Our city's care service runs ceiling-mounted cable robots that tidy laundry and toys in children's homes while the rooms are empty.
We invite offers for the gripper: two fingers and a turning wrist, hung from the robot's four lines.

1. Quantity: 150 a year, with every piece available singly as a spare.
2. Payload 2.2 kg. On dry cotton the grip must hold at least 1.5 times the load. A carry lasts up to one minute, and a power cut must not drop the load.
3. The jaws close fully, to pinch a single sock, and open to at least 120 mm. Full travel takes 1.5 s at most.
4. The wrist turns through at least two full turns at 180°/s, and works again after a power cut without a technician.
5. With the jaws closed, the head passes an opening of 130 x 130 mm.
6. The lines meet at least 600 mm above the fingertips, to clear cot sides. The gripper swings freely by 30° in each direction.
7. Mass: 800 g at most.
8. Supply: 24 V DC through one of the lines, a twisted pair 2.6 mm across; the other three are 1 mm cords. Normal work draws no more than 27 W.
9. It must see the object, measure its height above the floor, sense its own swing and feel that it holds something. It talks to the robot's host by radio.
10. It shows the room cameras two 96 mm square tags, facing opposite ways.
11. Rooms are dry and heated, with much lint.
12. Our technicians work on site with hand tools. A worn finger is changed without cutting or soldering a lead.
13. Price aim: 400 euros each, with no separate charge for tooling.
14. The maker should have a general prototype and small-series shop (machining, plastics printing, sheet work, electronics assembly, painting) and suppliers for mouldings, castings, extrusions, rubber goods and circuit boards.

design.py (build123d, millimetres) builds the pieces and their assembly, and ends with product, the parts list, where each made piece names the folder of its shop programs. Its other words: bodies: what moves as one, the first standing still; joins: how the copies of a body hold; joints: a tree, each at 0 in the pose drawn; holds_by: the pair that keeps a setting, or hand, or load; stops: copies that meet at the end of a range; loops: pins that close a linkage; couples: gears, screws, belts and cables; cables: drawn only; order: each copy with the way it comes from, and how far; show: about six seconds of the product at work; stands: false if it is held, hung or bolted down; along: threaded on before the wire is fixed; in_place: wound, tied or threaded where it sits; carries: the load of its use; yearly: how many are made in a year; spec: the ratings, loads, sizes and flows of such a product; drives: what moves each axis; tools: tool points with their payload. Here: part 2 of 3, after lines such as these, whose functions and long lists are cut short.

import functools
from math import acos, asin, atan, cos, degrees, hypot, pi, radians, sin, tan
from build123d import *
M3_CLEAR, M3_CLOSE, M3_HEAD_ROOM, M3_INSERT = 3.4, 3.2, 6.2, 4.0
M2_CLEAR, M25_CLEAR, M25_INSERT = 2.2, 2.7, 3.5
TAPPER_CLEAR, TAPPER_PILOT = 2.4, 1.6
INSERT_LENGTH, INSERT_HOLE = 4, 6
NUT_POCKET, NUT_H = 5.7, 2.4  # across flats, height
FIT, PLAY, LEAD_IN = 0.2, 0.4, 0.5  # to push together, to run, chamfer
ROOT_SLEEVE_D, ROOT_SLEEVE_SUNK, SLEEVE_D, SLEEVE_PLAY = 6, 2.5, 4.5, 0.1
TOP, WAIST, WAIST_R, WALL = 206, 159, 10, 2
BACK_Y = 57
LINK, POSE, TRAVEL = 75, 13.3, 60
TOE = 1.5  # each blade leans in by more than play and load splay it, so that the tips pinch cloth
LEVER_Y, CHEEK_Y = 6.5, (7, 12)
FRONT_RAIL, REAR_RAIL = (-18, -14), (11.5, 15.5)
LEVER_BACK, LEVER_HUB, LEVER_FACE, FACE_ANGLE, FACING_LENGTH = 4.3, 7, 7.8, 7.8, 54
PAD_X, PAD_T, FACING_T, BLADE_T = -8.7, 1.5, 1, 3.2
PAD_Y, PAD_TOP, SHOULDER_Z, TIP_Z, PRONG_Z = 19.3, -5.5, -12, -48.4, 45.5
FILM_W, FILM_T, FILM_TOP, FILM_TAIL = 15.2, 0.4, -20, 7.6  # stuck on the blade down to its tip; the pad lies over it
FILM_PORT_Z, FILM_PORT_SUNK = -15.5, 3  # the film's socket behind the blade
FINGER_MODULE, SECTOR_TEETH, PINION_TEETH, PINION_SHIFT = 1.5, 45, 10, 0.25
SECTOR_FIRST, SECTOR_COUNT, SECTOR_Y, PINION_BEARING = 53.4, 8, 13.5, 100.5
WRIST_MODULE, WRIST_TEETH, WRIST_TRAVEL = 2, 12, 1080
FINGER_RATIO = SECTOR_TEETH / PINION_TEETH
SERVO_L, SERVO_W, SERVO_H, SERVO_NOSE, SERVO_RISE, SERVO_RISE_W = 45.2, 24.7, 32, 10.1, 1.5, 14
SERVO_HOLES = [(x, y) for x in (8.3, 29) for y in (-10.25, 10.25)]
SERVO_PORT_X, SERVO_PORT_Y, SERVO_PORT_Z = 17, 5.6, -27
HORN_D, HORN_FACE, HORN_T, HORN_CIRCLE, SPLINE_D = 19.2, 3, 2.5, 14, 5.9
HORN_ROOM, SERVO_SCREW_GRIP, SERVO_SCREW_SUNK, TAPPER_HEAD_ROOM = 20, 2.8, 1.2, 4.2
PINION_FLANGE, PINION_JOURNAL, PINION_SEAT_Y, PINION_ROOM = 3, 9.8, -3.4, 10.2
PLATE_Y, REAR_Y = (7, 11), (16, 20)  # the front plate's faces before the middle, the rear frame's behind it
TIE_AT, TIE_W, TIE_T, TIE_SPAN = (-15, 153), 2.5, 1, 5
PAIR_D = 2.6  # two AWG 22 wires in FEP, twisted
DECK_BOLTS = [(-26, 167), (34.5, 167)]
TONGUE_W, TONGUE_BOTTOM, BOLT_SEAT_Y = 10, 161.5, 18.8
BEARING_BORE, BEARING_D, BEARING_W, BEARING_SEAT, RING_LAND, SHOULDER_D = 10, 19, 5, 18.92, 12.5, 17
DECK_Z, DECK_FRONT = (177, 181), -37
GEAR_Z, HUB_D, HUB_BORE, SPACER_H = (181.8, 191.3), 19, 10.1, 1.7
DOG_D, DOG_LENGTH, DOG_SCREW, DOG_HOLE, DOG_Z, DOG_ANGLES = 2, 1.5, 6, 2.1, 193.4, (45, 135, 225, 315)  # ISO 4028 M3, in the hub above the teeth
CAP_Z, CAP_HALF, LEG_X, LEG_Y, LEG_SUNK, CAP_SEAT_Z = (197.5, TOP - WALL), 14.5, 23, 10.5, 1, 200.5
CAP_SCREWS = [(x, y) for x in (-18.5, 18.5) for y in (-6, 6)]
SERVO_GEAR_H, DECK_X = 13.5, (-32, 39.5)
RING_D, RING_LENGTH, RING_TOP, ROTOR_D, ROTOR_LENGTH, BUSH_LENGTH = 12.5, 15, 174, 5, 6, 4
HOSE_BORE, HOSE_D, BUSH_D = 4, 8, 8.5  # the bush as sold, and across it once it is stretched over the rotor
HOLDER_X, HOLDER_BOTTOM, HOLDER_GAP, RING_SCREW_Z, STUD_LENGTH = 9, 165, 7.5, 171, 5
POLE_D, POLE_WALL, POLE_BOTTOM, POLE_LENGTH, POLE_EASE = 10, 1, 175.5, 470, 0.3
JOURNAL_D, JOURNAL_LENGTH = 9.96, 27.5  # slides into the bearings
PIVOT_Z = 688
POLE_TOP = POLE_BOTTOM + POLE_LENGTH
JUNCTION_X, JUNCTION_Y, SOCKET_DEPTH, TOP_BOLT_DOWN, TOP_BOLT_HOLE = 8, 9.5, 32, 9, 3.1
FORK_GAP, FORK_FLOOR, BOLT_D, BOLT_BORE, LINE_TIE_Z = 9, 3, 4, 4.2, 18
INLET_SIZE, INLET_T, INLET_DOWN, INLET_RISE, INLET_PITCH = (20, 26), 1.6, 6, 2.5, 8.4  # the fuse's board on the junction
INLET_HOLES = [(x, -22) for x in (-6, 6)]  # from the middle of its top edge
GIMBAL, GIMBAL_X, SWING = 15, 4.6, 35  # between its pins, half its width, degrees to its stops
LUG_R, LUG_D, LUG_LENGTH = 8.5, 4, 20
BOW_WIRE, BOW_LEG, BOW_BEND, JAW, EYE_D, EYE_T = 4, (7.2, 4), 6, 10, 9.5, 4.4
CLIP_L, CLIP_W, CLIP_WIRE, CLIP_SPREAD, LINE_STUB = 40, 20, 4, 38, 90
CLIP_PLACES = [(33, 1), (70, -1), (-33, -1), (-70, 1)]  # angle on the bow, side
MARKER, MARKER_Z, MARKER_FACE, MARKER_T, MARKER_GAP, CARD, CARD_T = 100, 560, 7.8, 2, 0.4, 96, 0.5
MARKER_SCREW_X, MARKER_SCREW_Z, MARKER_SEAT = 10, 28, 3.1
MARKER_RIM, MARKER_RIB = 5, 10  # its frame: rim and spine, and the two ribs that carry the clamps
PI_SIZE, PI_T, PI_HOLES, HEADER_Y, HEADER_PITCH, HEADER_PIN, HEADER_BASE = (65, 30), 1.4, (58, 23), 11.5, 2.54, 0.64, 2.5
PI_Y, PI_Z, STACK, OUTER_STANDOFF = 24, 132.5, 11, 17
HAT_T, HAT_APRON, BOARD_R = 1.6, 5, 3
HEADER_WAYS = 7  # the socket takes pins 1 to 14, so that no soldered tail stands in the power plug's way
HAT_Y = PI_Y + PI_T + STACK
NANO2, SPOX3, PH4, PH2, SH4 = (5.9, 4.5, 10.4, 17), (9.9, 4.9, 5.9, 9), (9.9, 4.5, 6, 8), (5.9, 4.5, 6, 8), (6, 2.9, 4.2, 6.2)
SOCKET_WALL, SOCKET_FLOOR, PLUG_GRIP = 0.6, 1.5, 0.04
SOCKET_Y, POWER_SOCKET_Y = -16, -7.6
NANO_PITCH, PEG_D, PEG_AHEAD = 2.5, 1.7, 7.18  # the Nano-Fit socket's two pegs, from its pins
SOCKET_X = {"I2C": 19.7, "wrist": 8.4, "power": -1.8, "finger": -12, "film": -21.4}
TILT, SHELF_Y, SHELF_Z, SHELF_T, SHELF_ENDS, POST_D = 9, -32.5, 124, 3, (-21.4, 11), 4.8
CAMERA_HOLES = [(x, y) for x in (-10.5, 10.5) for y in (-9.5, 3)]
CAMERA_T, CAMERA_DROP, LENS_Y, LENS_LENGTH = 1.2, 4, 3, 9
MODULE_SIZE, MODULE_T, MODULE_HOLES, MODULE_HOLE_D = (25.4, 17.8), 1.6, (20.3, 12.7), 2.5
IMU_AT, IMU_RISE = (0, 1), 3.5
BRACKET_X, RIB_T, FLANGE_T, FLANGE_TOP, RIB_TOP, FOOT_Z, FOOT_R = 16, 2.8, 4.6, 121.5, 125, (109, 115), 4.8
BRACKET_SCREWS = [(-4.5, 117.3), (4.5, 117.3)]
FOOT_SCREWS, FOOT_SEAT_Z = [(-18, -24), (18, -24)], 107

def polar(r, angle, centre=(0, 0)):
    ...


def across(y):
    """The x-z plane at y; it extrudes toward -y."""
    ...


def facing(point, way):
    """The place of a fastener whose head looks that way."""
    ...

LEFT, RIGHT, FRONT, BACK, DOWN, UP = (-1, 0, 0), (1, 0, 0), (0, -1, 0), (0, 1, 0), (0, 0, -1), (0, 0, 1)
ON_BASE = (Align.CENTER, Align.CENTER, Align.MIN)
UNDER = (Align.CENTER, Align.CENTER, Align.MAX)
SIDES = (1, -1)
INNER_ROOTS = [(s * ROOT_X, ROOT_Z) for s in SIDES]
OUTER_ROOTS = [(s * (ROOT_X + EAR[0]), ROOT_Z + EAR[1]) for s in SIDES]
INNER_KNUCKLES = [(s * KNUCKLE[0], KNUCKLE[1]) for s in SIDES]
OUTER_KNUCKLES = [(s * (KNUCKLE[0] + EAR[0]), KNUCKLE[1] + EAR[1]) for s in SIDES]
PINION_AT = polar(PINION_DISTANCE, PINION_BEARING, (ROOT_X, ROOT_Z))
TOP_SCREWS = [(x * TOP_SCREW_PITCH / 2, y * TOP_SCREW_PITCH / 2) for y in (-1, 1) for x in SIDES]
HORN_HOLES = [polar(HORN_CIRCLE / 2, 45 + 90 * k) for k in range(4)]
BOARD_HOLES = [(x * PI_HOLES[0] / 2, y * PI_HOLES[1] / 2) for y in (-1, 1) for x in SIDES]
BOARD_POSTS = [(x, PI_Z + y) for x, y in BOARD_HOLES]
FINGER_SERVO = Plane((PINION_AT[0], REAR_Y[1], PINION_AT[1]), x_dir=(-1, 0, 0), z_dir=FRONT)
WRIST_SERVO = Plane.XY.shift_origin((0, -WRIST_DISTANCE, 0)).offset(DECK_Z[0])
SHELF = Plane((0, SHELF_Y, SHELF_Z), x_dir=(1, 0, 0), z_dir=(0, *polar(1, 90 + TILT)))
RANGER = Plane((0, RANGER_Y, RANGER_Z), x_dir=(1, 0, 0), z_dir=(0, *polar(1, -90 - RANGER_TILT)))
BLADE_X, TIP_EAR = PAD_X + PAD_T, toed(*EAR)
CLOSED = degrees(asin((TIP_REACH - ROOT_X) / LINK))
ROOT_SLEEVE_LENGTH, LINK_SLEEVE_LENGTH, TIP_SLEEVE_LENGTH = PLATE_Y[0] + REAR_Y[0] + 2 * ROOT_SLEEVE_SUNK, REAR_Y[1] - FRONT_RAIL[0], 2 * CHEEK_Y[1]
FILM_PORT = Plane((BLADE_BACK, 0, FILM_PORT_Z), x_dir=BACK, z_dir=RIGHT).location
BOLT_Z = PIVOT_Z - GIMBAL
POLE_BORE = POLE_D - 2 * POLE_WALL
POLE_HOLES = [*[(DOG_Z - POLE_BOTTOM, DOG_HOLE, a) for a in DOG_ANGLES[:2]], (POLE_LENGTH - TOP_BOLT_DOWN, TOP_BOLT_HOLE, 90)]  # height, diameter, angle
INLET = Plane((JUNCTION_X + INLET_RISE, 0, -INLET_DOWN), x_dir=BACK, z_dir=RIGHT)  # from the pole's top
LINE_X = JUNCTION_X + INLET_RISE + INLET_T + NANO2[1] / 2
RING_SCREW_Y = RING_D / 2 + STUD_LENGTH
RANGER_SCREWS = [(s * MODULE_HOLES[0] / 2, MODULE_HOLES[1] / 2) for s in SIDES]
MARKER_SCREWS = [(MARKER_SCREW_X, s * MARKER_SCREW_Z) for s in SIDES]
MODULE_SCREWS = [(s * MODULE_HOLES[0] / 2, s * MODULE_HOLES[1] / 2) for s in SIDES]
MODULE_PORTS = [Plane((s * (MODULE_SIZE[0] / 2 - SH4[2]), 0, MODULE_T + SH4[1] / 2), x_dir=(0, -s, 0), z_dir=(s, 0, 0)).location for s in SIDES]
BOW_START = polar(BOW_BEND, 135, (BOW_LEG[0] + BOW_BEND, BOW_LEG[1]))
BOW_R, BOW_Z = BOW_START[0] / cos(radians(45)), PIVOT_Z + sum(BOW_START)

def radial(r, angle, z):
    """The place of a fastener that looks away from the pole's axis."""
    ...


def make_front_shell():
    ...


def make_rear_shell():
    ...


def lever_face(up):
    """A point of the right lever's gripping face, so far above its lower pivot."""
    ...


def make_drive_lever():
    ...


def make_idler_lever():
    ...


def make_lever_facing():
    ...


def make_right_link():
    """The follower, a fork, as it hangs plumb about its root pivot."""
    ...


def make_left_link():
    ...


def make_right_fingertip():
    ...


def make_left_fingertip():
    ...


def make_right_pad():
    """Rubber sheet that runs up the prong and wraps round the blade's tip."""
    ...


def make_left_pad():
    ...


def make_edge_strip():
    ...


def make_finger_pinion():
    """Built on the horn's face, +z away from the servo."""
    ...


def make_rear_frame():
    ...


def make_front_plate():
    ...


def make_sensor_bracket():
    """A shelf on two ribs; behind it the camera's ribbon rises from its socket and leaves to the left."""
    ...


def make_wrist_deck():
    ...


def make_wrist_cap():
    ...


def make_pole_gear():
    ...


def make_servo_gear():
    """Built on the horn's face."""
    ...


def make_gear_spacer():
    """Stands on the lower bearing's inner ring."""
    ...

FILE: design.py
# ---------------------------------------------------------------- pole, marker and junction

def make_pole():
    with BuildPart() as part:
        Cylinder(JOURNAL_D / 2, JOURNAL_LENGTH, align=ON_BASE)
        with Locations((0, 0, POLE_LENGTH)):
            Cylinder(POLE_D / 2, POLE_LENGTH - JOURNAL_LENGTH, align=UNDER)
        chamfer(part.edges().sort_by(Axis.Z)[0], POLE_EASE)
        Hole(POLE_BORE / 2)
        with Locations(facing((0, 0, 0), DOWN)):  # eased for the slip ring's bush
            CounterSinkHole(POLE_BORE / 2, POLE_BORE / 2 + POLE_EASE, counter_sink_angle=90)
        for z, d, angle in POLE_HOLES:
            with Locations(radial(0, angle, z)):
                Hole(d / 2)
    return part.part


def make_junction():
    """A clevis on the pole's top, built about the pole's end."""
    bolt = BOLT_Z - POLE_TOP
    with BuildPart() as part:
        with BuildSketch(across(0)):
            with Locations((0, -SOCKET_DEPTH)):
                Rectangle(2 * JUNCTION_X, bolt + SOCKET_DEPTH, align=(Align.CENTER, Align.MIN))
            with Locations((0, bolt)):
                Circle(JUNCTION_X)
        extrude(amount=JUNCTION_Y, both=True)
        chamfer(part.edges().group_by(Axis.Y)[0] + part.edges().group_by(Axis.Y)[-1], 1)
        with BuildSketch(across(0)):  # the fork's flanks stop the gimbal link; below them the window for the lead and its plug
            flank = polar(GIMBAL_X, -SWING, (0, bolt))
            Polygon((0, bolt), flank, polar(15, 90 - SWING, flank), (0, bolt + 15), align=None)
            mirror(about=Plane.YZ)
            with Locations((0, FORK_FLOOR)):
                Rectangle(2 * (GIMBAL_X + PLAY), bolt, align=(Align.CENTER, Align.MIN))
                Rectangle(20, bolt - FORK_FLOOR - 5, align=(Align.CENTER, Align.MIN))
        extrude(amount=FORK_GAP / 2, both=True, mode=Mode.SUBTRACT)
        with Locations(facing((0, 0, -SOCKET_DEPTH), DOWN)):
            CounterSinkHole((POLE_D + PLAY) / 2, (POLE_D + PLAY) / 2 + LEAD_IN, SOCKET_DEPTH)
        with Locations((0, 0, FORK_FLOOR)):  # narrower than the pole's bore, so that the lead doesn't touch its end
            CounterSinkHole(POLE_BORE / 2 - 0.1, POLE_BORE / 2 + 0.3, 2 * FORK_FLOOR)
        with Locations(facing((0, 0, -TOP_BOLT_DOWN), FRONT)):
            Hole(M3_INSERT / 2)
        with Locations(*[INLET * Pos(x, y) for x, y in INLET_HOLES]):  # the inlet board stands on two posts and a ledge
            Cylinder(POST_D / 2, INLET_RISE, align=UNDER)
            Cylinder(TAPPER_PILOT / 2, 6, align=UNDER, mode=Mode.SUBTRACT)
        with Locations(INLET):
            Box(2 * JUNCTION_Y - 2, 1.6, INLET_RISE, align=(Align.CENTER, Align.MAX, Align.MAX))
        with BuildSketch(across(JUNCTION_Y)):  # lug to which the powered line's tail is tied
            edge = LINE_X + (TIE_SPAN - TIE_T) / 2
            with Locations((0, LINE_TIE_Z)):
                Polygon((JUNCTION_X - 2, -9), (edge, -3), (edge, 4), (JUNCTION_X - 2, 4), align=None)
            with Locations((LINE_X - TIE_SPAN / 2, LINE_TIE_Z)):
                Rectangle(TIE_T + 0.6, TIE_W + 0.5, mode=Mode.SUBTRACT)
        extrude(amount=PLATE_Y[1] - PLATE_Y[0])
        with Locations(facing((0, 0, bolt), FRONT)):
            Hole(BOLT_BORE / 2)
    return part.part


def make_gimbal_link():
    """Two crossed bores; built about the upper one."""
    half = FORK_GAP / 2 - PLAY
    with BuildPart() as part:
        with BuildSketch(across(0)):
            SlotCenterPoint((0, 0), (0, -GIMBAL), 2 * GIMBAL_X)
        extrude(amount=GIMBAL_X, both=True)
        with BuildSketch(Plane.YZ):
            SlotCenterPoint((0, -GIMBAL), (0, 0), 2 * half)
        extrude(amount=JAW, both=True, mode=Mode.INTERSECT)
        lug = polar(LUG_R, 90 - SWING - degrees(asin((LUG_D + BOW_WIRE) / 2 / LUG_R)))
        with BuildSketch(Plane.YZ):  # head
            Polygon((-half, -half), (half, -half), (lug[0] + 1, lug[1] - 1), (lug[0], lug[1] + LUG_D / 2 - 0.3), (-lug[0], lug[1] + LUG_D / 2 - 0.3), (-lug[0] - 1, lug[1] - 1), align=None)
        extrude(amount=GIMBAL_X, both=True)
        with Locations(*[(0, s * lug[0], lug[1]) for s in SIDES]):  # lugs that stop on the shackle's bow
            Cylinder(LUG_D / 2, LUG_LENGTH, rotation=(0, 90, 0))
        split(bisect_by=Plane.XY.offset(lug[1] + LUG_D / 2 - 0.4), keep=Keep.BOTTOM)  # flat for the print bed
        with Locations(facing((GIMBAL_X, 0, 0), RIGHT), facing((0, -half, -GIMBAL), FRONT)):
            CounterSinkHole(BOLT_BORE / 2, BOLT_D / 2 + LEAD_IN)
    return part.part


def make_marker_half():
    """One of two equal halves that clamp the pole; its face looks along -y."""
    with BuildPart() as part:
        with BuildSketch(across(MARKER_T - MARKER_FACE)):
            RectangleRounded(MARKER, MARKER, 4)
            inside = MARKER / 2 - MARKER_RIM
            low, high = (MARKER_SCREW_Z - s * MARKER_RIB / 2 for s in SIDES)
            for bottom, top in ((-inside, -high), (-low, low), (high, inside)):  # windows, which the card covers
                with Locations((0, (bottom + top) / 2)), GridLocations(inside + MARKER_RIM / 2, 0, 2, 1):
                    RectangleRounded(inside - MARKER_RIM / 2, top - bottom, 3, mode=Mode.SUBTRACT)
        extrude(amount=MARKER_T)
        with BuildSketch(across(-MARKER_GAP)):
            with GridLocations(0, 2 * MARKER_SCREW_Z, 1, 2):
                RectangleRounded(2 * MARKER_SCREW_X + MARKER_RIB, MARKER_RIB, 3)
        extrude(amount=MARKER_FACE - MARKER_GAP)
        Cylinder(POLE_D / 2, MARKER, mode=Mode.SUBTRACT)
        for side in SIDES:
            with Locations(facing((MARKER_SCREW_X, -MARKER_FACE, side * MARKER_SCREW_Z), FRONT)):
                CounterBoreHole(M3_CLOSE / 2, M3_HEAD_ROOM / 2, MARKER_FACE - MARKER_SEAT)
            with Locations(facing((-MARKER_SCREW_X, -MARKER_GAP, side * MARKER_SCREW_Z), BACK)):
                Hole(2.3 / 2, MARKER_FACE)
    return part.part


def make_marker_card():
    with BuildPart() as part:
        with BuildSketch():
            RectangleRounded(CARD, CARD, 2)
            with Locations(*MARKER_SCREWS):  # the clamp screws stay within reach
                Circle(M3_HEAD_ROOM / 2, mode=Mode.SUBTRACT)
        extrude(amount=CARD_T)
    return part.part


def make_interface_board():
    with BuildPart() as part:
        with BuildSketch():
            with Locations((0, -HAT_APRON / 2)):
                RectangleRounded(PI_SIZE[0], PI_SIZE[1] + HAT_APRON, BOARD_R)
            with Locations(*BOARD_HOLES):
                Circle(M25_CLEAR / 2, mode=Mode.SUBTRACT)
            with Locations((SOCKET_X["power"], POWER_SOCKET_Y + PEG_AHEAD)), GridLocations(NANO_PITCH, 0, 2, 1):
                Circle(PEG_D / 2, mode=Mode.SUBTRACT)
        extrude(amount=HAT_T)
    return part.part


def make_inlet_board():
    """About the middle of its top edge, where the two sockets open."""
    with BuildPart() as part:
        with BuildSketch():
            Rectangle(*INLET_SIZE, align=(Align.CENTER, Align.MAX))
            with Locations(*INLET_HOLES):
                Circle(M2_CLEAR / 2, mode=Mode.SUBTRACT)
            with Locations(*[(s * INLET_PITCH / 2, PEG_AHEAD - NANO2[2]) for s in SIDES]), GridLocations(NANO_PITCH, 0, 2, 1):
                Circle(PEG_D / 2, mode=Mode.SUBTRACT)
        extrude(amount=INLET_T)
    return part.part


# ---------------------------------------------------------------- bought units

def make_servo_case():
    """About the output axis, z = 0 on the mounting face, the body along +x."""
    with BuildPart() as part:
        with BuildSketch():
            with Locations((SERVO_L / 2 - SERVO_NOSE, 0)):
                RectangleRounded(SERVO_L, SERVO_W, 2)
        extrude(amount=-SERVO_H)
        for z, start, end in ((0, 11, SERVO_L - SERVO_NOSE - 2), (-SERVO_H - SERVO_RISE, 23, SERVO_L - SERVO_NOSE - 2), (-SERVO_H - SERVO_RISE, -6, 6)):
            with Locations((start, 0, z)):
                Box(end - start, SERVO_RISE_W, SERVO_RISE, align=(Align.MIN, Align.CENTER, Align.MIN))
        Hole(SPLINE_D / 2 + 0.05, 8)
        with Locations(*SERVO_HOLES):
            Hole(TAPPER_PILOT / 2, 7)
        with Locations((SERVO_PORT_X, 0, SERVO_PORT_Z)):  # plug bay with two bus sockets
            Box(9, SERVO_W, SERVO_H, align=UNDER, mode=Mode.SUBTRACT)
            with GridLocations(0, 2 * SERVO_PORT_Y, 1, 2):
                Box(SPOX3[1] - 2 * SOCKET_WALL, SPOX3[0] - 2 * SOCKET_WALL, SPOX3[2] - SOCKET_FLOOR, align=ON_BASE, mode=Mode.SUBTRACT)
    return part.part


def make_servo_output():
    """Spline and aluminium horn."""
    with BuildPart() as part:
        with Locations((0, 0, HORN_FACE)):
            Cylinder(HORN_D / 2, HORN_T, align=UNDER)
            Cylinder(SPLINE_D / 2, HORN_FACE + 8, align=UNDER)
            Hole(3 / 2, 7)
            with Locations(*HORN_HOLES):
                Hole(3 / 2, HORN_T)
    return part.part


def make_socket(family):
    length, width, height, _ = family
    with BuildPart() as part:
        Box(length, width, height, align=ON_BASE)
        with Locations((0, 0, SOCKET_FLOOR)):
            Box(length - 2 * SOCKET_WALL, width - 2 * SOCKET_WALL, height, align=ON_BASE, mode=Mode.SUBTRACT)
            with Locations((0, -width / 2, 0)):  # key slot
                Box(1.6, width / 2, height, align=ON_BASE, mode=Mode.SUBTRACT)
    return part.part


def make_plug(family):
    """z = 0 is the underside of its socket."""
    length, width, height, plugged = family
    with BuildPart() as part:
        with Locations((0, 0, SOCKET_FLOOR)):
            Box(length - 2 * SOCKET_WALL + PLUG_GRIP, width - 2 * SOCKET_WALL + PLUG_GRIP, plugged - SOCKET_FLOOR, align=ON_BASE)
        with Locations((0, -SOCKET_WALL / 2, height)):  # key
            Box(1.4, width - SOCKET_WALL, plugged - height, align=ON_BASE)
    return part.part


def make_computer():
    with BuildPart() as part:
        with BuildSketch():
            RectangleRounded(*PI_SIZE, BOARD_R)
            with Locations(*BOARD_HOLES):
                Circle(M25_CLEAR / 2, mode=Mode.SUBTRACT)
        extrude(amount=PI_T)
        # processor, radio, card holder, HDMI, two USB, camera socket
        for x, y, *size in ((-5, -1, 15, 15, 1.2), (11, -1, 12, 12, 1.6), (-25, 1.5, 12, 12, 1.4), (-20, -11.5, 11, 7.5, 3.2),
                            (9, -12.7, 7.5, 5.6, 2.6), (21.5, -12.7, 7.5, 5.6, 2.6), (30.5, 0, 4, 16, 1.2)):
            with Locations((x, y, PI_T)):
                Box(*size, align=ON_BASE)
        with Locations((0, HEADER_Y, PI_T)):
            Box(20 * HEADER_PITCH, 2 * HEADER_PITCH, HEADER_BASE, align=ON_BASE)
            with GridLocations(HEADER_PITCH, HEADER_PITCH, 20, 2):
                Box(HEADER_PIN, HEADER_PIN, HEADER_BASE + 6, align=ON_BASE)
    return part.part


def make_header_socket():
    with BuildPart() as part:
        Box(HEADER_WAYS * HEADER_PITCH + 0.5, 2 * HEADER_PITCH, STACK - HEADER_BASE, align=UNDER)
        with Locations((0, 0, -2)), GridLocations(HEADER_PITCH, HEADER_PITCH, HEADER_WAYS, 2):
            Box(0.7, HEADER_PIN - PLUG_GRIP, STACK, align=UNDER, mode=Mode.SUBTRACT)
    return part.part


def make_camera():
    """z = 0 on the back of its board; it looks along -z."""
    with BuildPart() as part:
        with BuildSketch():
            with Locations((0, 0.5)):
                RectangleRounded(25, 24, 2)
            with Locations(*CAMERA_HOLES):
                Circle(M2_CLEAR / 2, mode=Mode.SUBTRACT)
        extrude(amount=-CAMERA_T)
        with Locations((0, LENS_Y, -CAMERA_T)):
            Box(10.8, 10.8, 4.5, align=UNDER)
            Cylinder(3.5, LENS_LENGTH, align=UNDER)
        with Locations((0, 9.7, 0)):  # ribbon socket
            Box(20, 5.6, 2.5, align=ON_BASE)
    return part.part


def make_sensor_module(*chip):
    """z = 0 on the back of its board; a side-entry socket at each end."""
    with BuildPart() as part:
        with BuildSketch():
            RectangleRounded(*MODULE_SIZE, MODULE_HOLE_D)
            with GridLocations(*MODULE_HOLES, 2, 2):
                Circle(MODULE_HOLE_D / 2, mode=Mode.SUBTRACT)
        extrude(amount=MODULE_T)
        with Locations((0, 0, MODULE_T)):
            Box(*chip, align=ON_BASE)
        with Locations(*MODULE_PORTS):
            add(make_socket(SH4))
    return part.part


def make_cable_tie():
    """Round the web between its slots and the power pair; z = 0 on the plate's outer face."""
    reach = PLATE_Y[1] - PLATE_Y[0] + PAIR_D
    with BuildPart() as part:
        with BuildSketch(Plane.YZ):
            with Locations((0, -reach / 2)):
                RectangleRounded(TIE_SPAN + TIE_T, reach + 2 * TIE_T, 1.2)
                Rectangle(TIE_SPAN - TIE_T, reach, mode=Mode.SUBTRACT)
        extrude(amount=TIE_W / 2, both=True)
        Box(4.4, 4.4, 3.5, align=ON_BASE)
    return part.part


def make_pressure_film():
    with BuildPart() as part:
        with BuildSketch(Plane.YZ.offset(BLADE_X)):
            with Locations((0, TIP_Z)):
                Rectangle(FILM_W, FILM_TOP - TIP_Z, align=(Align.CENTER, Align.MIN))
                Rectangle(FILM_TAIL, FILM_PORT_Z + 2 - TIP_Z, align=(Align.CENTER, Align.MIN))
        extrude(amount=-FILM_T)
    return part.part


def make_slip_ring_stator():
    """z = 0 on the face that its rotor leaves."""
    with BuildPart() as part:
        Cylinder(RING_D / 2, RING_LENGTH, align=UNDER)
        chamfer(part.edges().filter_by(GeomType.CIRCLE), 0.3)
        Hole(ROTOR_D / 2 + 0.05, RING_LENGTH - 3)
    return part.part


def make_slip_ring_rotor():
    with BuildPart() as part:
        with Locations((0, 0, ROTOR_LENGTH)):
            Cylinder(ROTOR_D / 2, ROTOR_LENGTH + RING_LENGTH - 3, align=UNDER)
    return part.part


def make_rotor_bush():
    """A length of silicone hose, stretched over the rotor and squeezed by the pole's bore; it turns the rotor with the pole and keeps side load off it."""
    with BuildPart() as part:
        Cylinder(BUSH_D / 2, BUSH_LENGTH, align=UNDER)
        Hole((ROTOR_D - FIT) / 2)
    return part.part


def make_shackle():
    """About its pin, which lies along x."""
    with BuildPart() as part:
        with BuildLine(Plane.XZ) as bow:
            Line((BOW_LEG[0], 0), BOW_LEG)
            TangentArc(BOW_LEG, BOW_START, tangent=(0, 1))
            ThreePointArc(BOW_START, polar(BOW_R, 20, (0, BOW_Z - PIVOT_Z)), (0, BOW_Z - PIVOT_Z + BOW_R))
        with BuildSketch():
            with Locations((BOW_LEG[0], 0)):
                Circle(BOW_WIRE / 2)
        sweep(path=bow.wire())
        with Locations(facing((JAW / 2, 0, 0), RIGHT)):
            Cylinder(EYE_D / 2, EYE_T, align=ON_BASE)
        mirror(about=Plane.YZ)
        with Locations(facing((0, 0, 0), RIGHT)):
            Hole(BOLT_BORE / 2)
    return part.part


def make_carabiner():
    """An oval snap hook along +x, about the inside of one end."""
    bend = (CLIP_W - CLIP_WIRE) / 2
    with BuildPart() as part:
        with BuildSketch(mode=Mode.PRIVATE) as loop:
            with Locations((CLIP_L / 2 - CLIP_WIRE, 0)):
                SlotOverall(CLIP_L - CLIP_WIRE, 2 * bend)
        with BuildSketch(Plane.XZ):
            with Locations((-CLIP_WIRE / 2, 0)):
                Circle(CLIP_WIRE / 2)
        sweep(path=loop.wire())
        with Locations((CLIP_L / 2 - CLIP_WIRE, bend, 0)):  # gate
            Cylinder(CLIP_WIRE / 2 + 0.5, 15, rotation=(0, 90, 0))
    return part.part


def make_bearing_ring(inner):
    with BuildPart() as part:
        Cylinder(12.9 / 2 if inner else BEARING_D / 2, BEARING_W, align=ON_BASE)
        Hole(BEARING_BORE / 2 if inner else 13 / 2)
    return part.part


# ---------------------------------------------------------------- fasteners

def make_screw(d, length, head_d, head_h, key, domed):
    with BuildPart() as part:
        with BuildSketch(Plane.XZ):
            with BuildLine():
                rim = (head_d / 2, 0.25 if domed else head_h - 0.3)
                crown = (0.4 * d if domed else head_d / 2 - 0.3, head_h)
                Polyline(crown, (0, head_h), (0, -length), (0.38 * d, -length), (d / 2, 0.12 * d - length), (d / 2, 0), (head_d / 2, 0), rim)
                if domed:
                    RadiusArc(rim, crown, -0.45 * head_d)
                else:
                    Line(rim, crown)
            make_face()
        revolve(axis=Axis.Z)
        with BuildSketch(Plane.XY.offset(head_h)):
            RegularPolygon(key / 2, 6, major_radius=False)
        extrude(amount=-0.55 * head_h, mode=Mode.SUBTRACT)
    return part.part


def make_button_screw(length, d=3):  # ISO 7380
    return make_screw(d, length, *{2.5: (4.7, 1.35, 1.5), 3: (5.7, 1.65, 2), 4: (7.6, 2.2, 2.5)}[d], domed=True)


def make_cap_screw(length):  # ISO 4762 M3
    return make_screw(3, length, 5.5, 3, 2.5, domed=False)


def make_tapping_screw(length, d=2, head_d=3.8, head_h=1.66):
    with BuildPart() as part:
        with BuildSketch(Plane.XZ):
            Polygon((0, -length), (0.1 * d, -length), (d / 2, 0.8 * d - length), (d / 2, 0), (head_d / 2, 0), (head_d / 2, 0.58 * head_h),
                    (head_d / 3, head_h), (0, head_h), align=None)
        revolve(axis=Axis.Z)
        with Locations((0, 0, head_h)):  # cross recess
            Box(d, 0.5, 1, align=UNDER, mode=Mode.SUBTRACT)
            Box(0.5, d, 1, align=UNDER, mode=Mode.SUBTRACT)
    return part.part


def make_stud():  # ISO 4026 M3
    with BuildPart() as part:
        Cylinder(3 / 2, STUD_LENGTH, align=UNDER)
        chamfer(part.edges().filter_by(GeomType.CIRCLE), 0.3)
        with BuildSketch():
            RegularPolygon(1.5 / 2, 6, major_radius=False)
        extrude(amount=-2, mode=Mode.SUBTRACT)
    return part.part


def make_dog_screw():  # ISO 4028 M3
    with BuildPart() as part:
        Cylinder(3 / 2, DOG_SCREW - DOG_LENGTH, align=UNDER)
        Cylinder(DOG_D / 2, DOG_SCREW, align=UNDER)
        with BuildSketch():
            RegularPolygon(1.5 / 2, 6, major_radius=False)
        extrude(amount=-2, mode=Mode.SUBTRACT)
    return part.part


def make_sleeve(d, length):
    with BuildPart() as part:
        Cylinder(d / 2, length, align=ON_BASE)
        chamfer(part.edges().filter_by(GeomType.CIRCLE), 0.15)
        Hole(M3_CLOSE / 2)
    return part.part


def make_nut(d, flats, hexagon, height):
    with BuildPart() as part:
        with BuildSketch():
            RegularPolygon(flats / 2, 6, major_radius=False)
        extrude(amount=hexagon)
        Cylinder(0.47 * flats, height, align=ON_BASE)
        Hole(d / 2)
    return part.part


def make_insert(d):
    with BuildPart() as part:
        Cylinder(d / 2 + 0.5, INSERT_LENGTH, align=UNDER)
        Hole(d / 2)
    return part.part


def make_standoff(length):
    """M2.5, male below and female above."""
    with BuildPart() as part:
        with BuildSketch():
            RegularPolygon(4.5 / 2, 6, major_radius=False)
        extrude(amount=length)
        Cylinder(2.5 / 2, 6, align=UNDER)
        with Locations((0, 0, length)):
            Hole(2.5 / 2, 6)
    return part.part


# ---------------------------------------------------------------- places

def hung(at, side):
    return Pos(at[0], 0, at[1]) * Rot(0, -side * POSE, 0)


def along_y(points, y, way, turn=0):
    return [Plane((x, y, z), x_dir=(1, 0, 0), z_dir=way) * Rot(0, 0, turn) for x, z in points]


RIGHT_LEVER, LEFT_LEVER = [hung(at, s) for at, s in zip(INNER_ROOTS, SIDES)]
RIGHT_LINK, LEFT_LINK = [hung(at, s) for at, s in zip(OUTER_ROOTS, SIDES)]
RIGHT_TIP, LEFT_TIP = [Pos(x, 0, z) * Rot(0, s * TOE, 0) for (x, z), s in zip(INNER_KNUCKLES, SIDES)]
FACING = Pos(lever_face(1)[0], 0, lever_face(1)[1]) * Rot(0, -90 - FACE_ANGLE, 0)
PINION_TURN = PINION_BEARING + 180 / PINION_TEETH - FINGER_RATIO * (SECTOR_FIRST + POSE - PINION_BEARING)
FINGER_OUTPUT = FINGER_SERVO * Rot(0, 0, PINION_TURN)
PI = Plane((0, PI_Y, PI_Z), x_dir=(-1, 0, 0), z_dir=BACK)
HAT = PI.offset(PI_T + STACK)
SOCKETS = {name: HAT * Pos(x, SOCKET_Y, HAT_T) for name, x in SOCKET_X.items()}
LYING = Pos(0, 0, NANO2[1] / 2) * Rot(-90, 0, 0)  # a right-angle socket, about its pins; it opens toward the board's +y
SOCKETS["power"] = HAT * Pos(SOCKET_X["power"], POWER_SOCKET_Y, HAT_T) * LYING

INLET_BOARD = Pos(0, 0, POLE_TOP) * INLET.location
LINE_IN, POLE_IN = [INLET_BOARD * Pos(s * INLET_PITCH / 2, -NANO2[2], INLET_T) * LYING for s in SIDES]
LINE_TIE = Plane((LINE_X, JUNCTION_Y, POLE_TOP + LINE_TIE_Z), x_dir=UP, z_dir=BACK).location
SERVO_PORT = Pos(SERVO_PORT_X, SERVO_PORT_Y, SERVO_PORT_Z + SPOX3[2]) * Rot(180, 0, 90)
CAMERA = SHELF * Pos(0, 0, -CAMERA_DROP)
IMU = SHELF * Pos(*IMU_AT, SHELF_T + IMU_RISE)
IMU_IN, IMU_OUT, RANGER_IN = IMU * MODULE_PORTS[1], IMU * MODULE_PORTS[0], RANGER * MODULE_PORTS[0]
MARKER_HALVES = [Pos(0, 0, MARKER_Z) * Rot(0, 0, turn) for turn in (0, 180)]
CLIPS = [Pos(0, 0, BOW_Z) * Rot(0, angle - 90, 0) * Pos(BOW_R, 0, 0) * Rot(0, 0, side * CLIP_SPREAD) * Pos(-BOW_WIRE / 2 - 0.2, 0, 0) for angle, side in CLIP_PLACES]

if __name__ == "__main__":
    servo_case, servo_output, facing_strip, edge_strip = make_servo_case(), make_servo_output(), make_lever_facing(), make_edge_strip()
    inner_ring, outer_ring = make_bearing_ring(True), make_bearing_ring(False)
    button = {length: make_button_screw(length) for length in (6, 8, 16, 30)}
    cap_screw = {length: make_cap_screw(length) for length in (25, 30, 40, 45)}
    root_sleeve, link_sleeve = make_sleeve(ROOT_SLEEVE_D, ROOT_SLEEVE_LENGTH), make_sleeve(SLEEVE_D, LINK_SLEEVE_LENGTH)
    tip_sleeve, dog_screw, cable_tie = make_sleeve(SLEEVE_D, TIP_SLEEVE_LENGTH), make_dog_screw(), make_cable_tie()
    long_tapper, short_tapper, board_screw, stud = make_tapping_screw(8), make_tapping_screw(6), make_button_screw(6, 2.5), make_stud()
    locknut, nut, insert, small_insert = make_nut(3, 5.5, NUT_H, 4), make_nut(3, 5.5, NUT_H, NUT_H), make_insert(3), make_insert(2.5)
    standoff, long_standoff, marker_half, card, clip = make_standoff(STACK), make_standoff(OUTER_STANDOFF), make_marker_half(), make_marker_card(), make_carabiner()
    socket = {family: make_socket(family) for family in (NANO2, SPOX3, PH4, PH2)}
    plug = {family: make_plug(family) for family in (NANO2, SPOX3, PH4, PH2, SH4)}
    marker_screw, clevis_bolt, clevis_nut = make_tapping_screw(9.5, 2.9, 5.6, 2.4), make_button_screw(25, BOLT_D), make_nut(BOLT_D, 7, 3.2, 5)
    bearings = [Pos(0, 0, DECK_Z[1] - BEARING_W), Pos(0, 0, CAP_Z[0])]
    assembly = Compound(children=[
        Pos() * make_front_shell(),  # Front shell-1
        Pos() * make_rear_shell(),  # Rear shell-1
        *[Pos(x, y, TOP) * button[6] for x, y in TOP_SCREWS],  # Shell screw
        *[facing((x, y, FOOT_SEAT_Z), DOWN) * button[6] for x, y in FOOT_SCREWS],  # Shell screw
        Pos() * make_rear_frame(),  # Rear frame-1
        Pos() * make_front_plate(),  # Front plate-1
        Pos() * make_wrist_deck(),  # Wrist deck-1
        Pos() * make_wrist_cap(),  # Wrist cap-1
        Pos() * make_sensor_bracket(),  # Sensor bracket-1
        *[at * button[30] for at in along_y(DECK_BOLTS, BOLT_SEAT_Y, BACK)],  # Deck bolt
        *[at * nut for at in along_y(DECK_BOLTS, NUT_H - PLATE_Y[1], FRONT)],  # Deck nut
        *[Pos(x, y, CAP_SEAT_Z) * cap_screw[25] for x, y in CAP_SCREWS],  # Cap screw
        *[at * button[8] for at in along_y(BRACKET_SCREWS, -PLATE_Y[1] - FLANGE_T, FRONT)],  # Bracket screw
        *[Pos(x, y, CAP_Z[1]) * insert for x, y in TOP_SCREWS],  # Insert
        *[Pos(x, y, DECK_Z[1] - LEG_SUNK) * insert for x, y in CAP_SCREWS],  # Insert
        *[at * insert for at in along_y(BRACKET_SCREWS, -PLATE_Y[1], FRONT)],  # Insert
        *[facing((x, y, FOOT_Z[0]), DOWN) * insert for x, y in FOOT_SCREWS],  # Insert
        facing((0, RING_SCREW_Y, RING_SCREW_Z), BACK) * insert,  # Insert
        *[radial(HUB_D / 2, a, DOG_Z) * insert for a in DOG_ANGLES],  # Insert
        *[radial(JUNCTION_Y, s * 90, POLE_TOP - TOP_BOLT_DOWN) * insert for s in SIDES],  # Insert
        WRIST_SERVO.location * servo_case,  # Servo case-1
        FINGER_SERVO.location * servo_case,  # Servo case-2
        WRIST_SERVO.location * servo_output,  # Servo output-1
        FINGER_OUTPUT * servo_output,  # Servo output-2
        *[servo * Pos(x, y, SERVO_SCREW_GRIP) * long_tapper for servo in (WRIST_SERVO, FINGER_SERVO) for x, y in SERVO_HOLES],  # Servo screw
        WRIST_SERVO * Pos(0, 0, HORN_FACE) * make_servo_gear(),  # Servo gear-1
        WRIST_SERVO * Pos(0, 0, HORN_FACE) * button[6],  # Horn screw-1
        *[WRIST_SERVO * Pos(x, y, HORN_FACE + SERVO_GEAR_H) * button[16] for x, y in HORN_HOLES],  # Gear screw
        Pos(0, 0, GEAR_Z[0]) * make_pole_gear(),  # Pole gear-1
        Pos(0, 0, DECK_Z[1]) * make_gear_spacer(),  # Gear spacer-1
        *[at * inner_ring for at in bearings],  # Bearing inner ring
        *[at * outer_ring for at in bearings],  # Bearing outer ring
        FINGER_OUTPUT * Pos(0, 0, HORN_FACE) * make_finger_pinion(),  # Finger pinion-1
        *[FINGER_OUTPUT * Pos(x, y, HORN_FACE - HORN_T + STUD_LENGTH) * stud for x, y in HORN_HOLES],  # Drive stud
        FINGER_OUTPUT * Pos(0, 0, REAR_Y[1] - PINION_SEAT_Y) * cap_screw[25],  # Pinion screw-1
        RIGHT_LEVER * make_drive_lever(),  # Drive lever-1
        LEFT_LEVER * make_idler_lever(),  # Idler lever-1
        RIGHT_LEVER * FACING * facing_strip,  # Lever facing-1
        LEFT_LEVER * Rot(0, 0, 180) * FACING * facing_strip,  # Lever facing-2
        RIGHT_LINK * make_right_link(),  # Right link-1
        LEFT_LINK * make_left_link(),  # Left link-1
        RIGHT_TIP * make_right_fingertip(),  # Right fingertip-1
        LEFT_TIP * make_left_fingertip(),  # Left fingertip-1
        RIGHT_TIP * make_right_pad(),  # Right pad-1
        LEFT_TIP * make_left_pad(),  # Left pad-1
        RIGHT_TIP * across(-CHEEK_Y[1]).location * edge_strip,  # Edge strip-1
        LEFT_TIP * Rot(0, 0, 180) * across(CHEEK_Y[1] + PAD_T).location * edge_strip,  # Edge strip-2
        RIGHT_TIP * make_pressure_film(),  # Pressure film-1
        *[at * root_sleeve for at in along_y(INNER_ROOTS, -PLATE_Y[0] - ROOT_SLEEVE_SUNK, BACK)],  # Root sleeve
        *[at * link_sleeve for at in along_y(OUTER_ROOTS, FRONT_RAIL[0], BACK)],  # Link sleeve
        *[at * tip_sleeve for at in along_y(INNER_KNUCKLES + OUTER_KNUCKLES, -CHEEK_Y[1], BACK)],  # Tip sleeve
        *[at * cap_screw[40] for at in along_y(INNER_ROOTS, REAR_Y[1], BACK)],  # Lever pivot
        *[at * button[30] for at in along_y(INNER_KNUCKLES, -CHEEK_Y[1], FRONT)],  # Knuckle pivot
        *[at * cap_screw[45] for at in along_y(OUTER_ROOTS, FRONT_RAIL[0], FRONT)],  # Link pivot
        *[at * cap_screw[30] for at in along_y(OUTER_KNUCKLES, -CHEEK_Y[1], FRONT)],  # Ear pivot
        *[at * locknut for at in along_y(INNER_ROOTS, -PLATE_Y[1], FRONT) + along_y(OUTER_ROOTS, REAR_Y[1], BACK)],  # Locknut
        *[at * locknut for at in along_y(INNER_KNUCKLES + OUTER_KNUCKLES, CHEEK_Y[1], BACK)],  # Locknut
        PI.location * make_computer(),  # Computer-1
        HAT.location * make_interface_board(),  # Interface board-1
        HAT * Pos((HEADER_WAYS - 20) * HEADER_PITCH / 2, HEADER_Y) * make_header_socket(),  # Header socket-1
        *[at * small_insert for at in along_y(BOARD_POSTS, PI_Y, BACK)],  # Board insert
        *[at * standoff for at in along_y(BOARD_POSTS, PI_Y + PI_T, BACK)],  # Standoff
        *[at * long_standoff for at in along_y(BOARD_POSTS[:2], HAT_Y + HAT_T, BACK)],  # Shell standoff
        *[at * board_screw for at in along_y(BOARD_POSTS[2:], HAT_Y + HAT_T, BACK) + along_y(BOARD_POSTS[:2], BACK_Y, BACK)],  # Board screw
        *[at * socket[NANO2] for at in (SOCKETS["power"], LINE_IN, POLE_IN)],  # Power socket
        *[at * plug[NANO2] for at in (SOCKETS["power"], LINE_IN, POLE_IN)],  # Power plug
        *[SOCKETS[name] * socket[SPOX3] for name in ("wrist", "finger")],  # Servo socket
        *[at * plug[SPOX3] for at in (SOCKETS["wrist"], SOCKETS["finger"], WRIST_SERVO * SERVO_PORT, FINGER_SERVO * SERVO_PORT)],  # Servo plug
        SOCKETS["I2C"] * socket[PH4],  # Sensor socket-1
        SOCKETS["I2C"] * plug[PH4],  # Sensor plug-1
        *[at * socket[PH2] for at in (SOCKETS["film"], RIGHT_TIP * FILM_PORT)],  # Film socket
        *[at * plug[PH2] for at in (SOCKETS["film"], RIGHT_TIP * FILM_PORT)],  # Film plug
        *[at * plug[SH4] for at in (IMU_IN, IMU_OUT, RANGER_IN)],  # Module plug
        CAMERA * make_camera(),  # Camera-1
        RANGER.location * make_sensor_module(4.9, 2.5, 1.6),  # Rangefinder-1
        IMU * make_sensor_module(4, 4, 0.9),  # Inertial unit-1
        *[CAMERA * facing((x, y, -CAMERA_T), DOWN) * short_tapper for x, y in CAMERA_HOLES],  # Module screw
        *[module * Pos(x, y, MODULE_T) * short_tapper for module, holes in ((RANGER, RANGER_SCREWS), (IMU, MODULE_SCREWS)) for x, y in holes],  # Module screw
        *[INLET_BOARD * Pos(x, y, INLET_T) * short_tapper for x, y in INLET_HOLES],  # Module screw
        *[at * cable_tie for at in (*along_y([TIE_AT], -PLATE_Y[1], FRONT), LINE_TIE)],  # Cable tie
        Pos(0, 0, RING_TOP) * make_slip_ring_stator(),  # Slip ring stator-1
        Pos(0, 0, RING_TOP) * make_slip_ring_rotor(),  # Slip ring rotor-1
        Pos(0, 0, RING_TOP + ROTOR_LENGTH) * make_rotor_bush(),  # Rotor bush-1
        facing((0, RING_SCREW_Y, RING_SCREW_Z), BACK) * stud,  # Ring screw-1
        Pos(0, 0, POLE_BOTTOM) * make_pole(),  # Pole-1
        *[radial(JOURNAL_D / 2 + DOG_SCREW - DOG_LENGTH, a, DOG_Z) * dog_screw for a in DOG_ANGLES],  # Hub screw
        *[radial(JUNCTION_Y, s * 90, POLE_TOP - TOP_BOLT_DOWN) * button[6] for s in SIDES],  # Junction bolt
        INLET_BOARD * make_inlet_board(),  # Inlet board-1
        *[half * marker_half for half in MARKER_HALVES],  # Marker half
        *[half * across(-MARKER_FACE).location * card for half in MARKER_HALVES],  # Marker card
        *[half * at * marker_screw for half in MARKER_HALVES for at in along_y(MARKER_SCREWS, -MARKER_SEAT, FRONT)],  # Marker screw
        Pos(0, 0, POLE_TOP) * make_junction(),  # Junction-1
        *[at * clevis_bolt for at in (facing((0, -JUNCTION_Y, BOLT_Z), FRONT), facing((-JAW / 2 - EYE_T, 0, PIVOT_Z), LEFT))],  # Clevis bolt
        *[at * clevis_nut for at in (facing((0, JUNCTION_Y, BOLT_Z), BACK), facing((JAW / 2 + EYE_T, 0, PIVOT_Z), RIGHT))],  # Clevis nut
        Pos(0, 0, PIVOT_Z) * make_gimbal_link(),  # Gimbal link-1
        Pos(0, 0, PIVOT_Z) * make_shackle(),  # Shackle-1
        *[at * clip for at in CLIPS],  # Carabiner
    ])


# ---------------------------------------------------------------- product

def copies(name, *numbers):
    return [f"{name}-{n}" for n in numbers]


def printed(folder, material, finish):
    return {"folder": folder, "material": material, "finish": finish}


def unit(name, finish, grams, material="PA6", **more):
    return {"bought": name, "finish": finish, "material": material, "grams": grams, **more}


def black(size):
    return {"bought": size, "finish": "blackened steel"}


def thread(d, pitch, start, end, male=False):
    return {"male": male, "d": d, "pitch": pitch, "from": list(start), "to": list(end)}


def standoff_unit(length, grams):
    threads = [thread(2.5, 0.45, (0, 0, 0), (0, 0, -6), male=True), thread(2.5, 0.45, (0, 0, length), (0, 0, length - 6))]
    return unit(f"hexagon standoff M2.5 x {length} male-female", "brass", grams, "brass C360", threads=threads)


def sleeve_unit(d, length, grams):
    return unit(f"round spacer sleeve {d} x {M3_CLOSE} x {length:g}, stainless, unthreaded", "stainless steel", grams, "stainless steel 303")


def put(pieces, way=None, travel=30):
    return {"put": [pieces] if isinstance(pieces, str) else pieces, **({"from": list(way), "travel": travel} if way else {})}


def group(name, *steps):
    return {"group": name, "steps": list(steps)}


def hinge(name, on, moves, at, side):
    return {"name": name, "type": "hinge", "on": on, "moves": moves, "at": [at[0], 0, at[1]], "axis": [0, -side, 0]}


def spot(place, *point):
    return list((place * Pos(*point)).position)


def aim(place, *way):
    return list((place * Pos(*way)).position - (place * Pos()).position)


def route(body, *points):
    """Cable points of one body, each as (point, direction)."""
    return [[body, list(at), list(way)] for at, way in points]


def leaving(socket_place, family):
    return spot(socket_place, 0, 0, family[3]), aim(socket_place, 0, 0, 1)


def entering(socket_place, family):
    return spot(socket_place, 0, 0, family[3]), aim(socket_place, 0, 0, -1)


SHELF_UP, SHELF_DOWN = aim(SHELF, 0, 0, 1), aim(SHELF, 0, 0, -1)
WHITE, DARK, RUBBER = "#f1f0ec plastic", "#3c4046 plastic", "black rubber"
SERVO = "serial bus servo ST3215 12 V 2.7 A, gearbox 345:1, with horn"
SLIP_RING = "capsule slip ring 12.5 x 15, 2 circuits 5 A, with AWG 22 leads"
GRIP_RANGE = [CLOSED - POSE, CLOSED + TRAVEL - POSE]
GEAR_EFFICIENCY, SERVO_RATED, SERVO_STALL, SERVO_SPEED = 0.9, 0.98, 2.94, 270

product = {
    "name": "Gripper",
    "yearly": 150,
    "pieces": {
        "Front shell": printed("front_shell", "PLA", WHITE),
        "Rear shell": printed("rear_shell", "PLA", WHITE),
        "Rear frame": printed("rear_frame", "PETG", DARK),
        "Front plate": printed("front_plate", "PETG", DARK),
        "Wrist deck": printed("wrist_deck", "PETG", DARK),
        "Wrist cap": printed("wrist_cap", "PETG", DARK),
        "Sensor bracket": printed("sensor_bracket", "PETG", DARK),
        "Servo gear": printed("servo_gear", "PETG", WHITE),
        "Pole gear": printed("pole_gear", "PETG", WHITE),
        "Gear spacer": printed("gear_spacer", "PETG", WHITE),
        "Finger pinion": printed("finger_pinion", "PETG", WHITE),
        "Drive lever": printed("drive_lever", "PETG", WHITE),
        "Idler lever": printed("idler_lever", "PETG", WHITE),
        "Right link": printed("right_link", "PETG", WHITE),
        "Left link": printed("left_link", "PETG", WHITE),
        "Right fingertip": printed("right_fingertip", "PETG", WHITE),
        "Left fingertip": printed("left_fingertip", "PETG", WHITE),
        "Junction": printed("junction", "PETG", WHITE),
        "Gimbal link": printed("gimbal_link", "PETG", WHITE),
        "Marker half": printed("marker_half", "PLA", WHITE),
        "Marker card": {"folder": "marker_card", "material": "card", "finish": "white card"},
        # pads and facings: gum rubber of 40 Shore A, friction 0.8 or more; 2 x 25 N x 0.8 holds 1.8 times the payload
        "Right pad": {"folder": "right_pad", "material": "rubber NR", "finish": RUBBER},
        "Left pad": {"folder": "left_pad", "material": "rubber NR", "finish": RUBBER},
        "Lever facing": {"folder": "lever_facing", "material": "rubber NR", "finish": RUBBER},
        "Edge strip": {"folder": "edge_strip", "material": "rubber NR", "finish": RUBBER},
        "Pole": {"folder": "pole", "material": "aluminium 6061-T6", "finish": "white paint"},
        "Interface board": {"folder": "interface_board", "material": "FR4", "finish": "green plastic"},
        "Inlet board": {"folder": "inlet_board", "material": "FR4", "finish": "green plastic"},
        "Slip ring stator": unit(SLIP_RING, "black plastic", 4, "ABS"),
        "Slip ring rotor": unit(SLIP_RING, "black plastic", 1, "ABS"),
        "Rotor bush": unit(f"silicone hose {HOSE_BORE} x {HOSE_D}, {BUSH_LENGTH} long", "white rubber", 0.2, "silicone"),
        "Root sleeve": sleeve_unit(ROOT_SLEEVE_D, ROOT_SLEEVE_LENGTH, 4.5),
        "Link sleeve": sleeve_unit(SLEEVE_D, LINK_SLEEVE_LENGTH, 2.4),
        "Tip sleeve": sleeve_unit(SLEEVE_D, TIP_SLEEVE_LENGTH, 1.5),
        "Servo case": unit(SERVO, "black plastic", 51, "PA6-GF30"),
        "Servo output": unit(SERVO, "aluminium", 4, "aluminium 6061-T6", threads=[thread(3, 0.5, (0, 0, HORN_FACE), (0, 0, HORN_FACE - 7))]
                             + [thread(3, 0.5, (x, y, HORN_FACE), (x, y, HORN_FACE - HORN_T)) for x, y in HORN_HOLES]),
        "Computer": unit("Raspberry Pi Zero 2 W module 5 V 3 W with header and memory card", "green plastic", 13, "FR4"),
        "Camera": unit("Raspberry Pi Camera Module 3 Wide 3.3 V", "green plastic", 4, "FR4"),
        "Rangefinder": unit("VL53L1X time-of-flight sensor module 3.3 V, STEMMA QT", "black plastic", 2, "FR4"),
        "Inertial unit": unit("MPU-6050 inertial sensor module 3.3 V, STEMMA QT", "black plastic", 2, "FR4"),
        "Pressure film": unit("force-sensing resistor strip FSR 408, cut to length", "grey plastic", 0.3, "PET"),
        "Header socket": unit(f"pin socket 2 x {HEADER_WAYS}, 2.54 mm", "black plastic", 1),
        "Power socket": unit("Molex Nano-Fit right-angle socket 2-pin 6.5 A", "black plastic", 0.5),
        "Power plug": unit("Molex Nano-Fit latching plug 2-pin 6.5 A", "black plastic", 0.5),
        "Servo socket": unit("Molex 5267 socket 3-pin 3 A", "white plastic", 0.3),
        "Servo plug": unit("Molex 5264 plug 3-pin 3 A", "white plastic", 0.3),
        "Sensor socket": unit("JST PH socket 4-pin 2 A", "white plastic", 0.3),
        "Sensor plug": unit("JST PH plug 4-pin 2 A", "white plastic", 0.2),
        "Film socket": unit("JST PH socket 2-pin 2 A", "white plastic", 0.2),
        "Film plug": unit("JST PH plug 2-pin 2 A", "white plastic", 0.1),
        "Module plug": unit("JST SH plug 4-pin 1 A", "white plastic", 0.1),
        "Shackle": unit("wide bow shackle 4 mm, jaw 10, for a bolt", "stainless steel", 12, "stainless steel 316"),
        "Carabiner": unit("carabiner clip 4 x 40 with spring gate", "aluminium", 3.5, "aluminium 7075-T6"),
        "Bearing inner ring": {"bought": "BEARING 6800"},
        "Bearing outer ring": {"bought": "BEARING 6800"},
        "Shell screw": black("ISO7380 M3x6"),
        "Horn screw": black("ISO7380 M3x6"),
        "Hub screw": unit("dog-point set screw ISO 4028 M3 x 6 with locking patch", "blackened steel", 0.2, "alloy steel 42CrMo4",
                          threads=[thread(3, 0.5, (0, 0, 0), (0, 0, DOG_LENGTH - DOG_SCREW), male=True)]),
        "Ring screw": black("ISO4026 M3x5"),
        "Cable tie": unit("cable tie 2.5 x 100", "black plastic", 0.1, flexible=True),
        "Junction bolt": black("ISO7380 M3x6"),
        "Bracket screw": black("ISO7380 M3x8"),
        "Marker screw": {"bought": "TAPPING 2.9x9.5"},
        "Gear screw": black("ISO7380 M3x16"),
        "Deck bolt": black("ISO7380 M3x30"),
        "Knuckle pivot": black("ISO7380 M3x30"),
        "Clevis bolt": black("ISO7380 M4x25"),
        "Board screw": black("ISO7380 M2.5x6"),
        "Pinion screw": black("ISO4762 M3x25"),
        "Cap screw": black("ISO4762 M3x25"),
        "Ear pivot": black("ISO4762 M3x30"),
        "Lever pivot": black("ISO4762 M3x40"),
        "Link pivot": black("ISO4762 M3x45"),
        "Drive stud": black("ISO4026 M3x5"),  # set with thread-locker, as are the deck nuts, the junction bolts and the screws in the horns
        "Servo screw": {"bought": "TAPPING 2x8"},
        "Module screw": {"bought": "TAPPING 2x6"},
        "Deck nut": {"bought": "ISO4032 M3"},
        "Locknut": {"bought": "ISO10511 M3"},
        "Clevis nut": {"bought": "ISO10511 M4"},
        "Insert": {"bought": "INSERT M3x4"},
        "Board insert": {"bought": "INSERT M2.5x4"},
        "Standoff": standoff_unit(STACK, 1.4),
        "Shell standoff": standoff_unit(OUTER_STANDOFF, 2.3),
    },
    "bodies": {
        "lines": ["Shackle-1", "Clevis bolt-2", "Clevis nut-2", *copies("Carabiner", 1, 2, 3, 4)],
        "gimbal": ["Gimbal link-1"],
        "pole": ["Pole-1", "Pole gear-1", "Gear spacer-1", "Junction-1", "Clevis bolt-1", "Clevis nut-1", "Inlet board-1", "Cable tie-2",
                 "Slip ring rotor-1", "Rotor bush-1", *copies("Power socket", 2, 3), *copies("Power plug", 2, 3), *copies("Module screw", 9, 10),
                 *copies("Bearing inner ring", 1, 2), *copies("Hub screw", 1, 2, 3, 4), *copies("Junction bolt", 1, 2), *copies("Insert", *range(14, 20)),
                 *copies("Marker half", 1, 2), *copies("Marker card", 1, 2), *copies("Marker screw", 1, 2, 3, 4)],
        "body": ["Rear frame-1", "Front plate-1", "Wrist deck-1", "Wrist cap-1", "Sensor bracket-1", "Front shell-1", "Rear shell-1",
                 "Computer-1", "Interface board-1", "Header socket-1", "Camera-1", "Rangefinder-1", "Inertial unit-1", "Slip ring stator-1", "Ring screw-1",
                 "Power socket-1", "Power plug-1", "Sensor socket-1", "Sensor plug-1", "Film socket-1", "Film plug-1", "Cable tie-1",
                 *[c for name, count in (("Shell screw", 6), ("Deck bolt", 2), ("Deck nut", 2), ("Cap screw", 4), ("Bracket screw", 2), ("Insert", 13),
                                         ("Servo case", 2), ("Servo screw", 8), ("Bearing outer ring", 2), ("Root sleeve", 2), ("Link sleeve", 2),
                                         ("Lever pivot", 2), ("Link pivot", 2), ("Locknut", 4),
                                         ("Board insert", 4), ("Standoff", 4), ("Shell standoff", 2), ("Board screw", 4), ("Servo socket", 2),
                                         ("Servo plug", 4), ("Module plug", 3), ("Module screw", 8)) for c in copies(name, *range(1, count + 1))]],
        "servo gear": ["Servo output-1", "Servo gear-1", "Horn screw-1", *copies("Gear screw", 1, 2, 3, 4)],
        "pinion": ["Servo output-2", "Finger pinion-1", "Pinion screw-1", *copies("Drive stud", 1, 2, 3, 4)],
        "right lever": ["Drive lever-1", "Lever facing-1"],
        "left lever": ["Idler lever-1", "Lever facing-2"],
        "right link": ["Right link-1"],
        "left link": ["Left link-1"],
        "right tip": ["Right fingertip-1", "Right pad-1", "Edge strip-1", "Pressure film-1", "Film socket-2", "Film plug-2",
                      "Knuckle pivot-1", "Ear pivot-1", *copies("Tip sleeve", 1, 3), *copies("Locknut", 5, 7)],
        "left tip": ["Left fingertip-1", "Left pad-1", "Edge strip-2", "Knuckle pivot-2", "Ear pivot-2", *copies("Tip sleeve", 2, 4), *copies("Locknut", 6, 8)],
    },
    "joins": [
        # the inserts are knurled and melted in
        *[[f"Insert-{n}", host, "press"] for host, numbers in (("Wrist cap-1", (1, 2, 3, 4)), ("Wrist deck-1", (5, 6, 7, 8, 13)), ("Front plate-1", (9, 10)),
                                                                ("Sensor bracket-1", (11, 12)), ("Pole gear-1", (14, 15, 16, 17)), ("Junction-1", (18, 19)))
          for n in numbers],
        *[[c, "Rear frame-1", "press"] for c in copies("Board insert", 1, 2, 3, 4)],
        ["Bearing outer ring-1", "Wrist deck-1", "press"], ["Bearing outer ring-2", "Wrist cap-1", "press"],
        ["Rotor bush-1", "Slip ring rotor-1", "press"], ["Rotor bush-1", "Pole-1", "press"],
        ["Cable tie-1", "Front plate-1", "tie"], ["Cable tie-2", "Junction-1", "tie"],
        ["Lever facing-1", "Drive lever-1", "glue"], ["Lever facing-2", "Idler lever-1", "glue"],
        *[[c, "Right fingertip-1", "glue"] for c in ("Right pad-1", "Edge strip-1", "Pressure film-1", "Film socket-2")],
        *[[c, "Left fingertip-1", "glue"] for c in ("Left pad-1", "Edge strip-2")],
        *[[f"Marker card-{n}", f"Marker half-{n}", "glue"] for n in (1, 2)],
        *[[f"Marker half-{n}", "Pole-1", "clamp"] for n in (1, 2)],
        *[[c, "Inlet board-1", "solder"] for c in copies("Power socket", 2, 3)],
        *[[c, "Interface board-1", "solder"] for c in ("Header socket-1", "Power socket-1", "Servo socket-1", "Servo socket-2", "Sensor socket-1", "Film socket-1")],
        # plugs and the header hold by their latches and contact springs, and unplug
        *[[a, b, "press"] for a, b in (*zip(copies("Power plug", 1, 2, 3), copies("Power socket", 1, 2, 3)), ("Film plug-2", "Film socket-2"), ("Servo plug-1", "Servo socket-1"),
                                       ("Servo plug-2", "Servo socket-2"), ("Servo plug-3", "Servo case-1"), ("Servo plug-4", "Servo case-2"),
                                       ("Sensor plug-1", "Sensor socket-1"), ("Film plug-1", "Film socket-1"), ("Module plug-1", "Inertial unit-1"),
                                       ("Module plug-2", "Inertial unit-1"), ("Module plug-3", "Rangefinder-1"), ("Header socket-1", "Computer-1"))],
        *[[c, "Shackle-1", "linked"] for c in copies("Carabiner", 1, 2, 3, 4)],
    ],
    "joints": [
        {"name": "swing x", "type": "hinge", "on": "lines", "moves": "gimbal", "at": [0, 0, PIVOT_Z], "axis": [1, 0, 0], "range": [-SWING, SWING], "holds_by": "load"},
        {"name": "swing y", "type": "hinge", "on": "gimbal", "moves": "pole", "at": [0, 0, BOLT_Z], "axis": [0, 1, 0], "range": [-SWING, SWING], "holds_by": "load"},
        # no wire twists, and the 1:1 gears let the servo's encoder read the angle after a power cut; the range is the controller's alone
        {"name": "wrist", "type": "hinge", "on": "pole", "moves": "body", "at": [0, 0, GEAR_Z[0]], "axis": [0, 0, 1], "range": [-WRIST_TRAVEL / 2, WRIST_TRAVEL / 2]},
        {"name": "wrist servo", "type": "hinge", "on": "body", "moves": "servo gear", "at": spot(WRIST_SERVO, 0, 0, 0), "axis": [0, 0, 1]},
        {**hinge("grip", "body", "right lever", INNER_ROOTS[0], 1), "range": GRIP_RANGE},
        hinge("finger servo", "body", "pinion", PINION_AT, 1),
        hinge("left lever", "body", "left lever", INNER_ROOTS[1], -1),
        hinge("right link", "body", "right link", OUTER_ROOTS[0], 1),
        hinge("left link", "body", "left link", OUTER_ROOTS[1], -1),
        hinge("right knuckle", "right lever", "right tip", INNER_KNUCKLES[0], 1),
        hinge("left knuckle", "left lever", "left tip", INNER_KNUCKLES[1], -1),
    ],
    "loops": [{"between": [f"{side} link", f"{side} tip"], "at": [x, 0, z], "axis": [0, 1, 0]} for side, (x, z) in zip(("right", "left"), OUTER_KNUCKLES)],
    "couples": [
        {"follows": "wrist servo", "drive": "wrist", "ratio": 1, "between": ["Servo gear-1", "Pole gear-1"]},
        {"follows": "finger servo", "drive": "grip", "ratio": -FINGER_RATIO, "between": ["Finger pinion-1", "Drive lever-1"]},
        {"follows": "left lever", "drive": "grip", "ratio": 1, "between": ["Idler lever-1", "Drive lever-1"]},
    ],
    "stops": [{"joint": "grip", "at": GRIP_RANGE[0], "between": ["Right pad-1", "Left pad-1"]},
              {"joint": "grip", "at": GRIP_RANGE[1], "between": ["Drive lever-1", "Front plate-1"]},
              *[{"joint": joint, "at": s * SWING, "between": ["Gimbal link-1", fork]} for joint, fork in (("swing x", "Shackle-1"), ("swing y", "Junction-1")) for s in SIDES]],
    # for a longer hold the 345:1 gearing's friction lets the current fall to half.
    "drives": [
        {"joint": joint, "by": [f"Servo case-{n}", f"Servo output-{n}"], "rated": round(SERVO_RATED * ratio * GEAR_EFFICIENCY, 2),
         "peak": round(SERVO_STALL * ratio * GEAR_EFFICIENCY, 2), "speed": SERVO_SPEED / ratio, "brake": False}
        for joint, n, ratio in (("wrist", 1, 1), ("grip", 2, FINGER_RATIO))
    ],
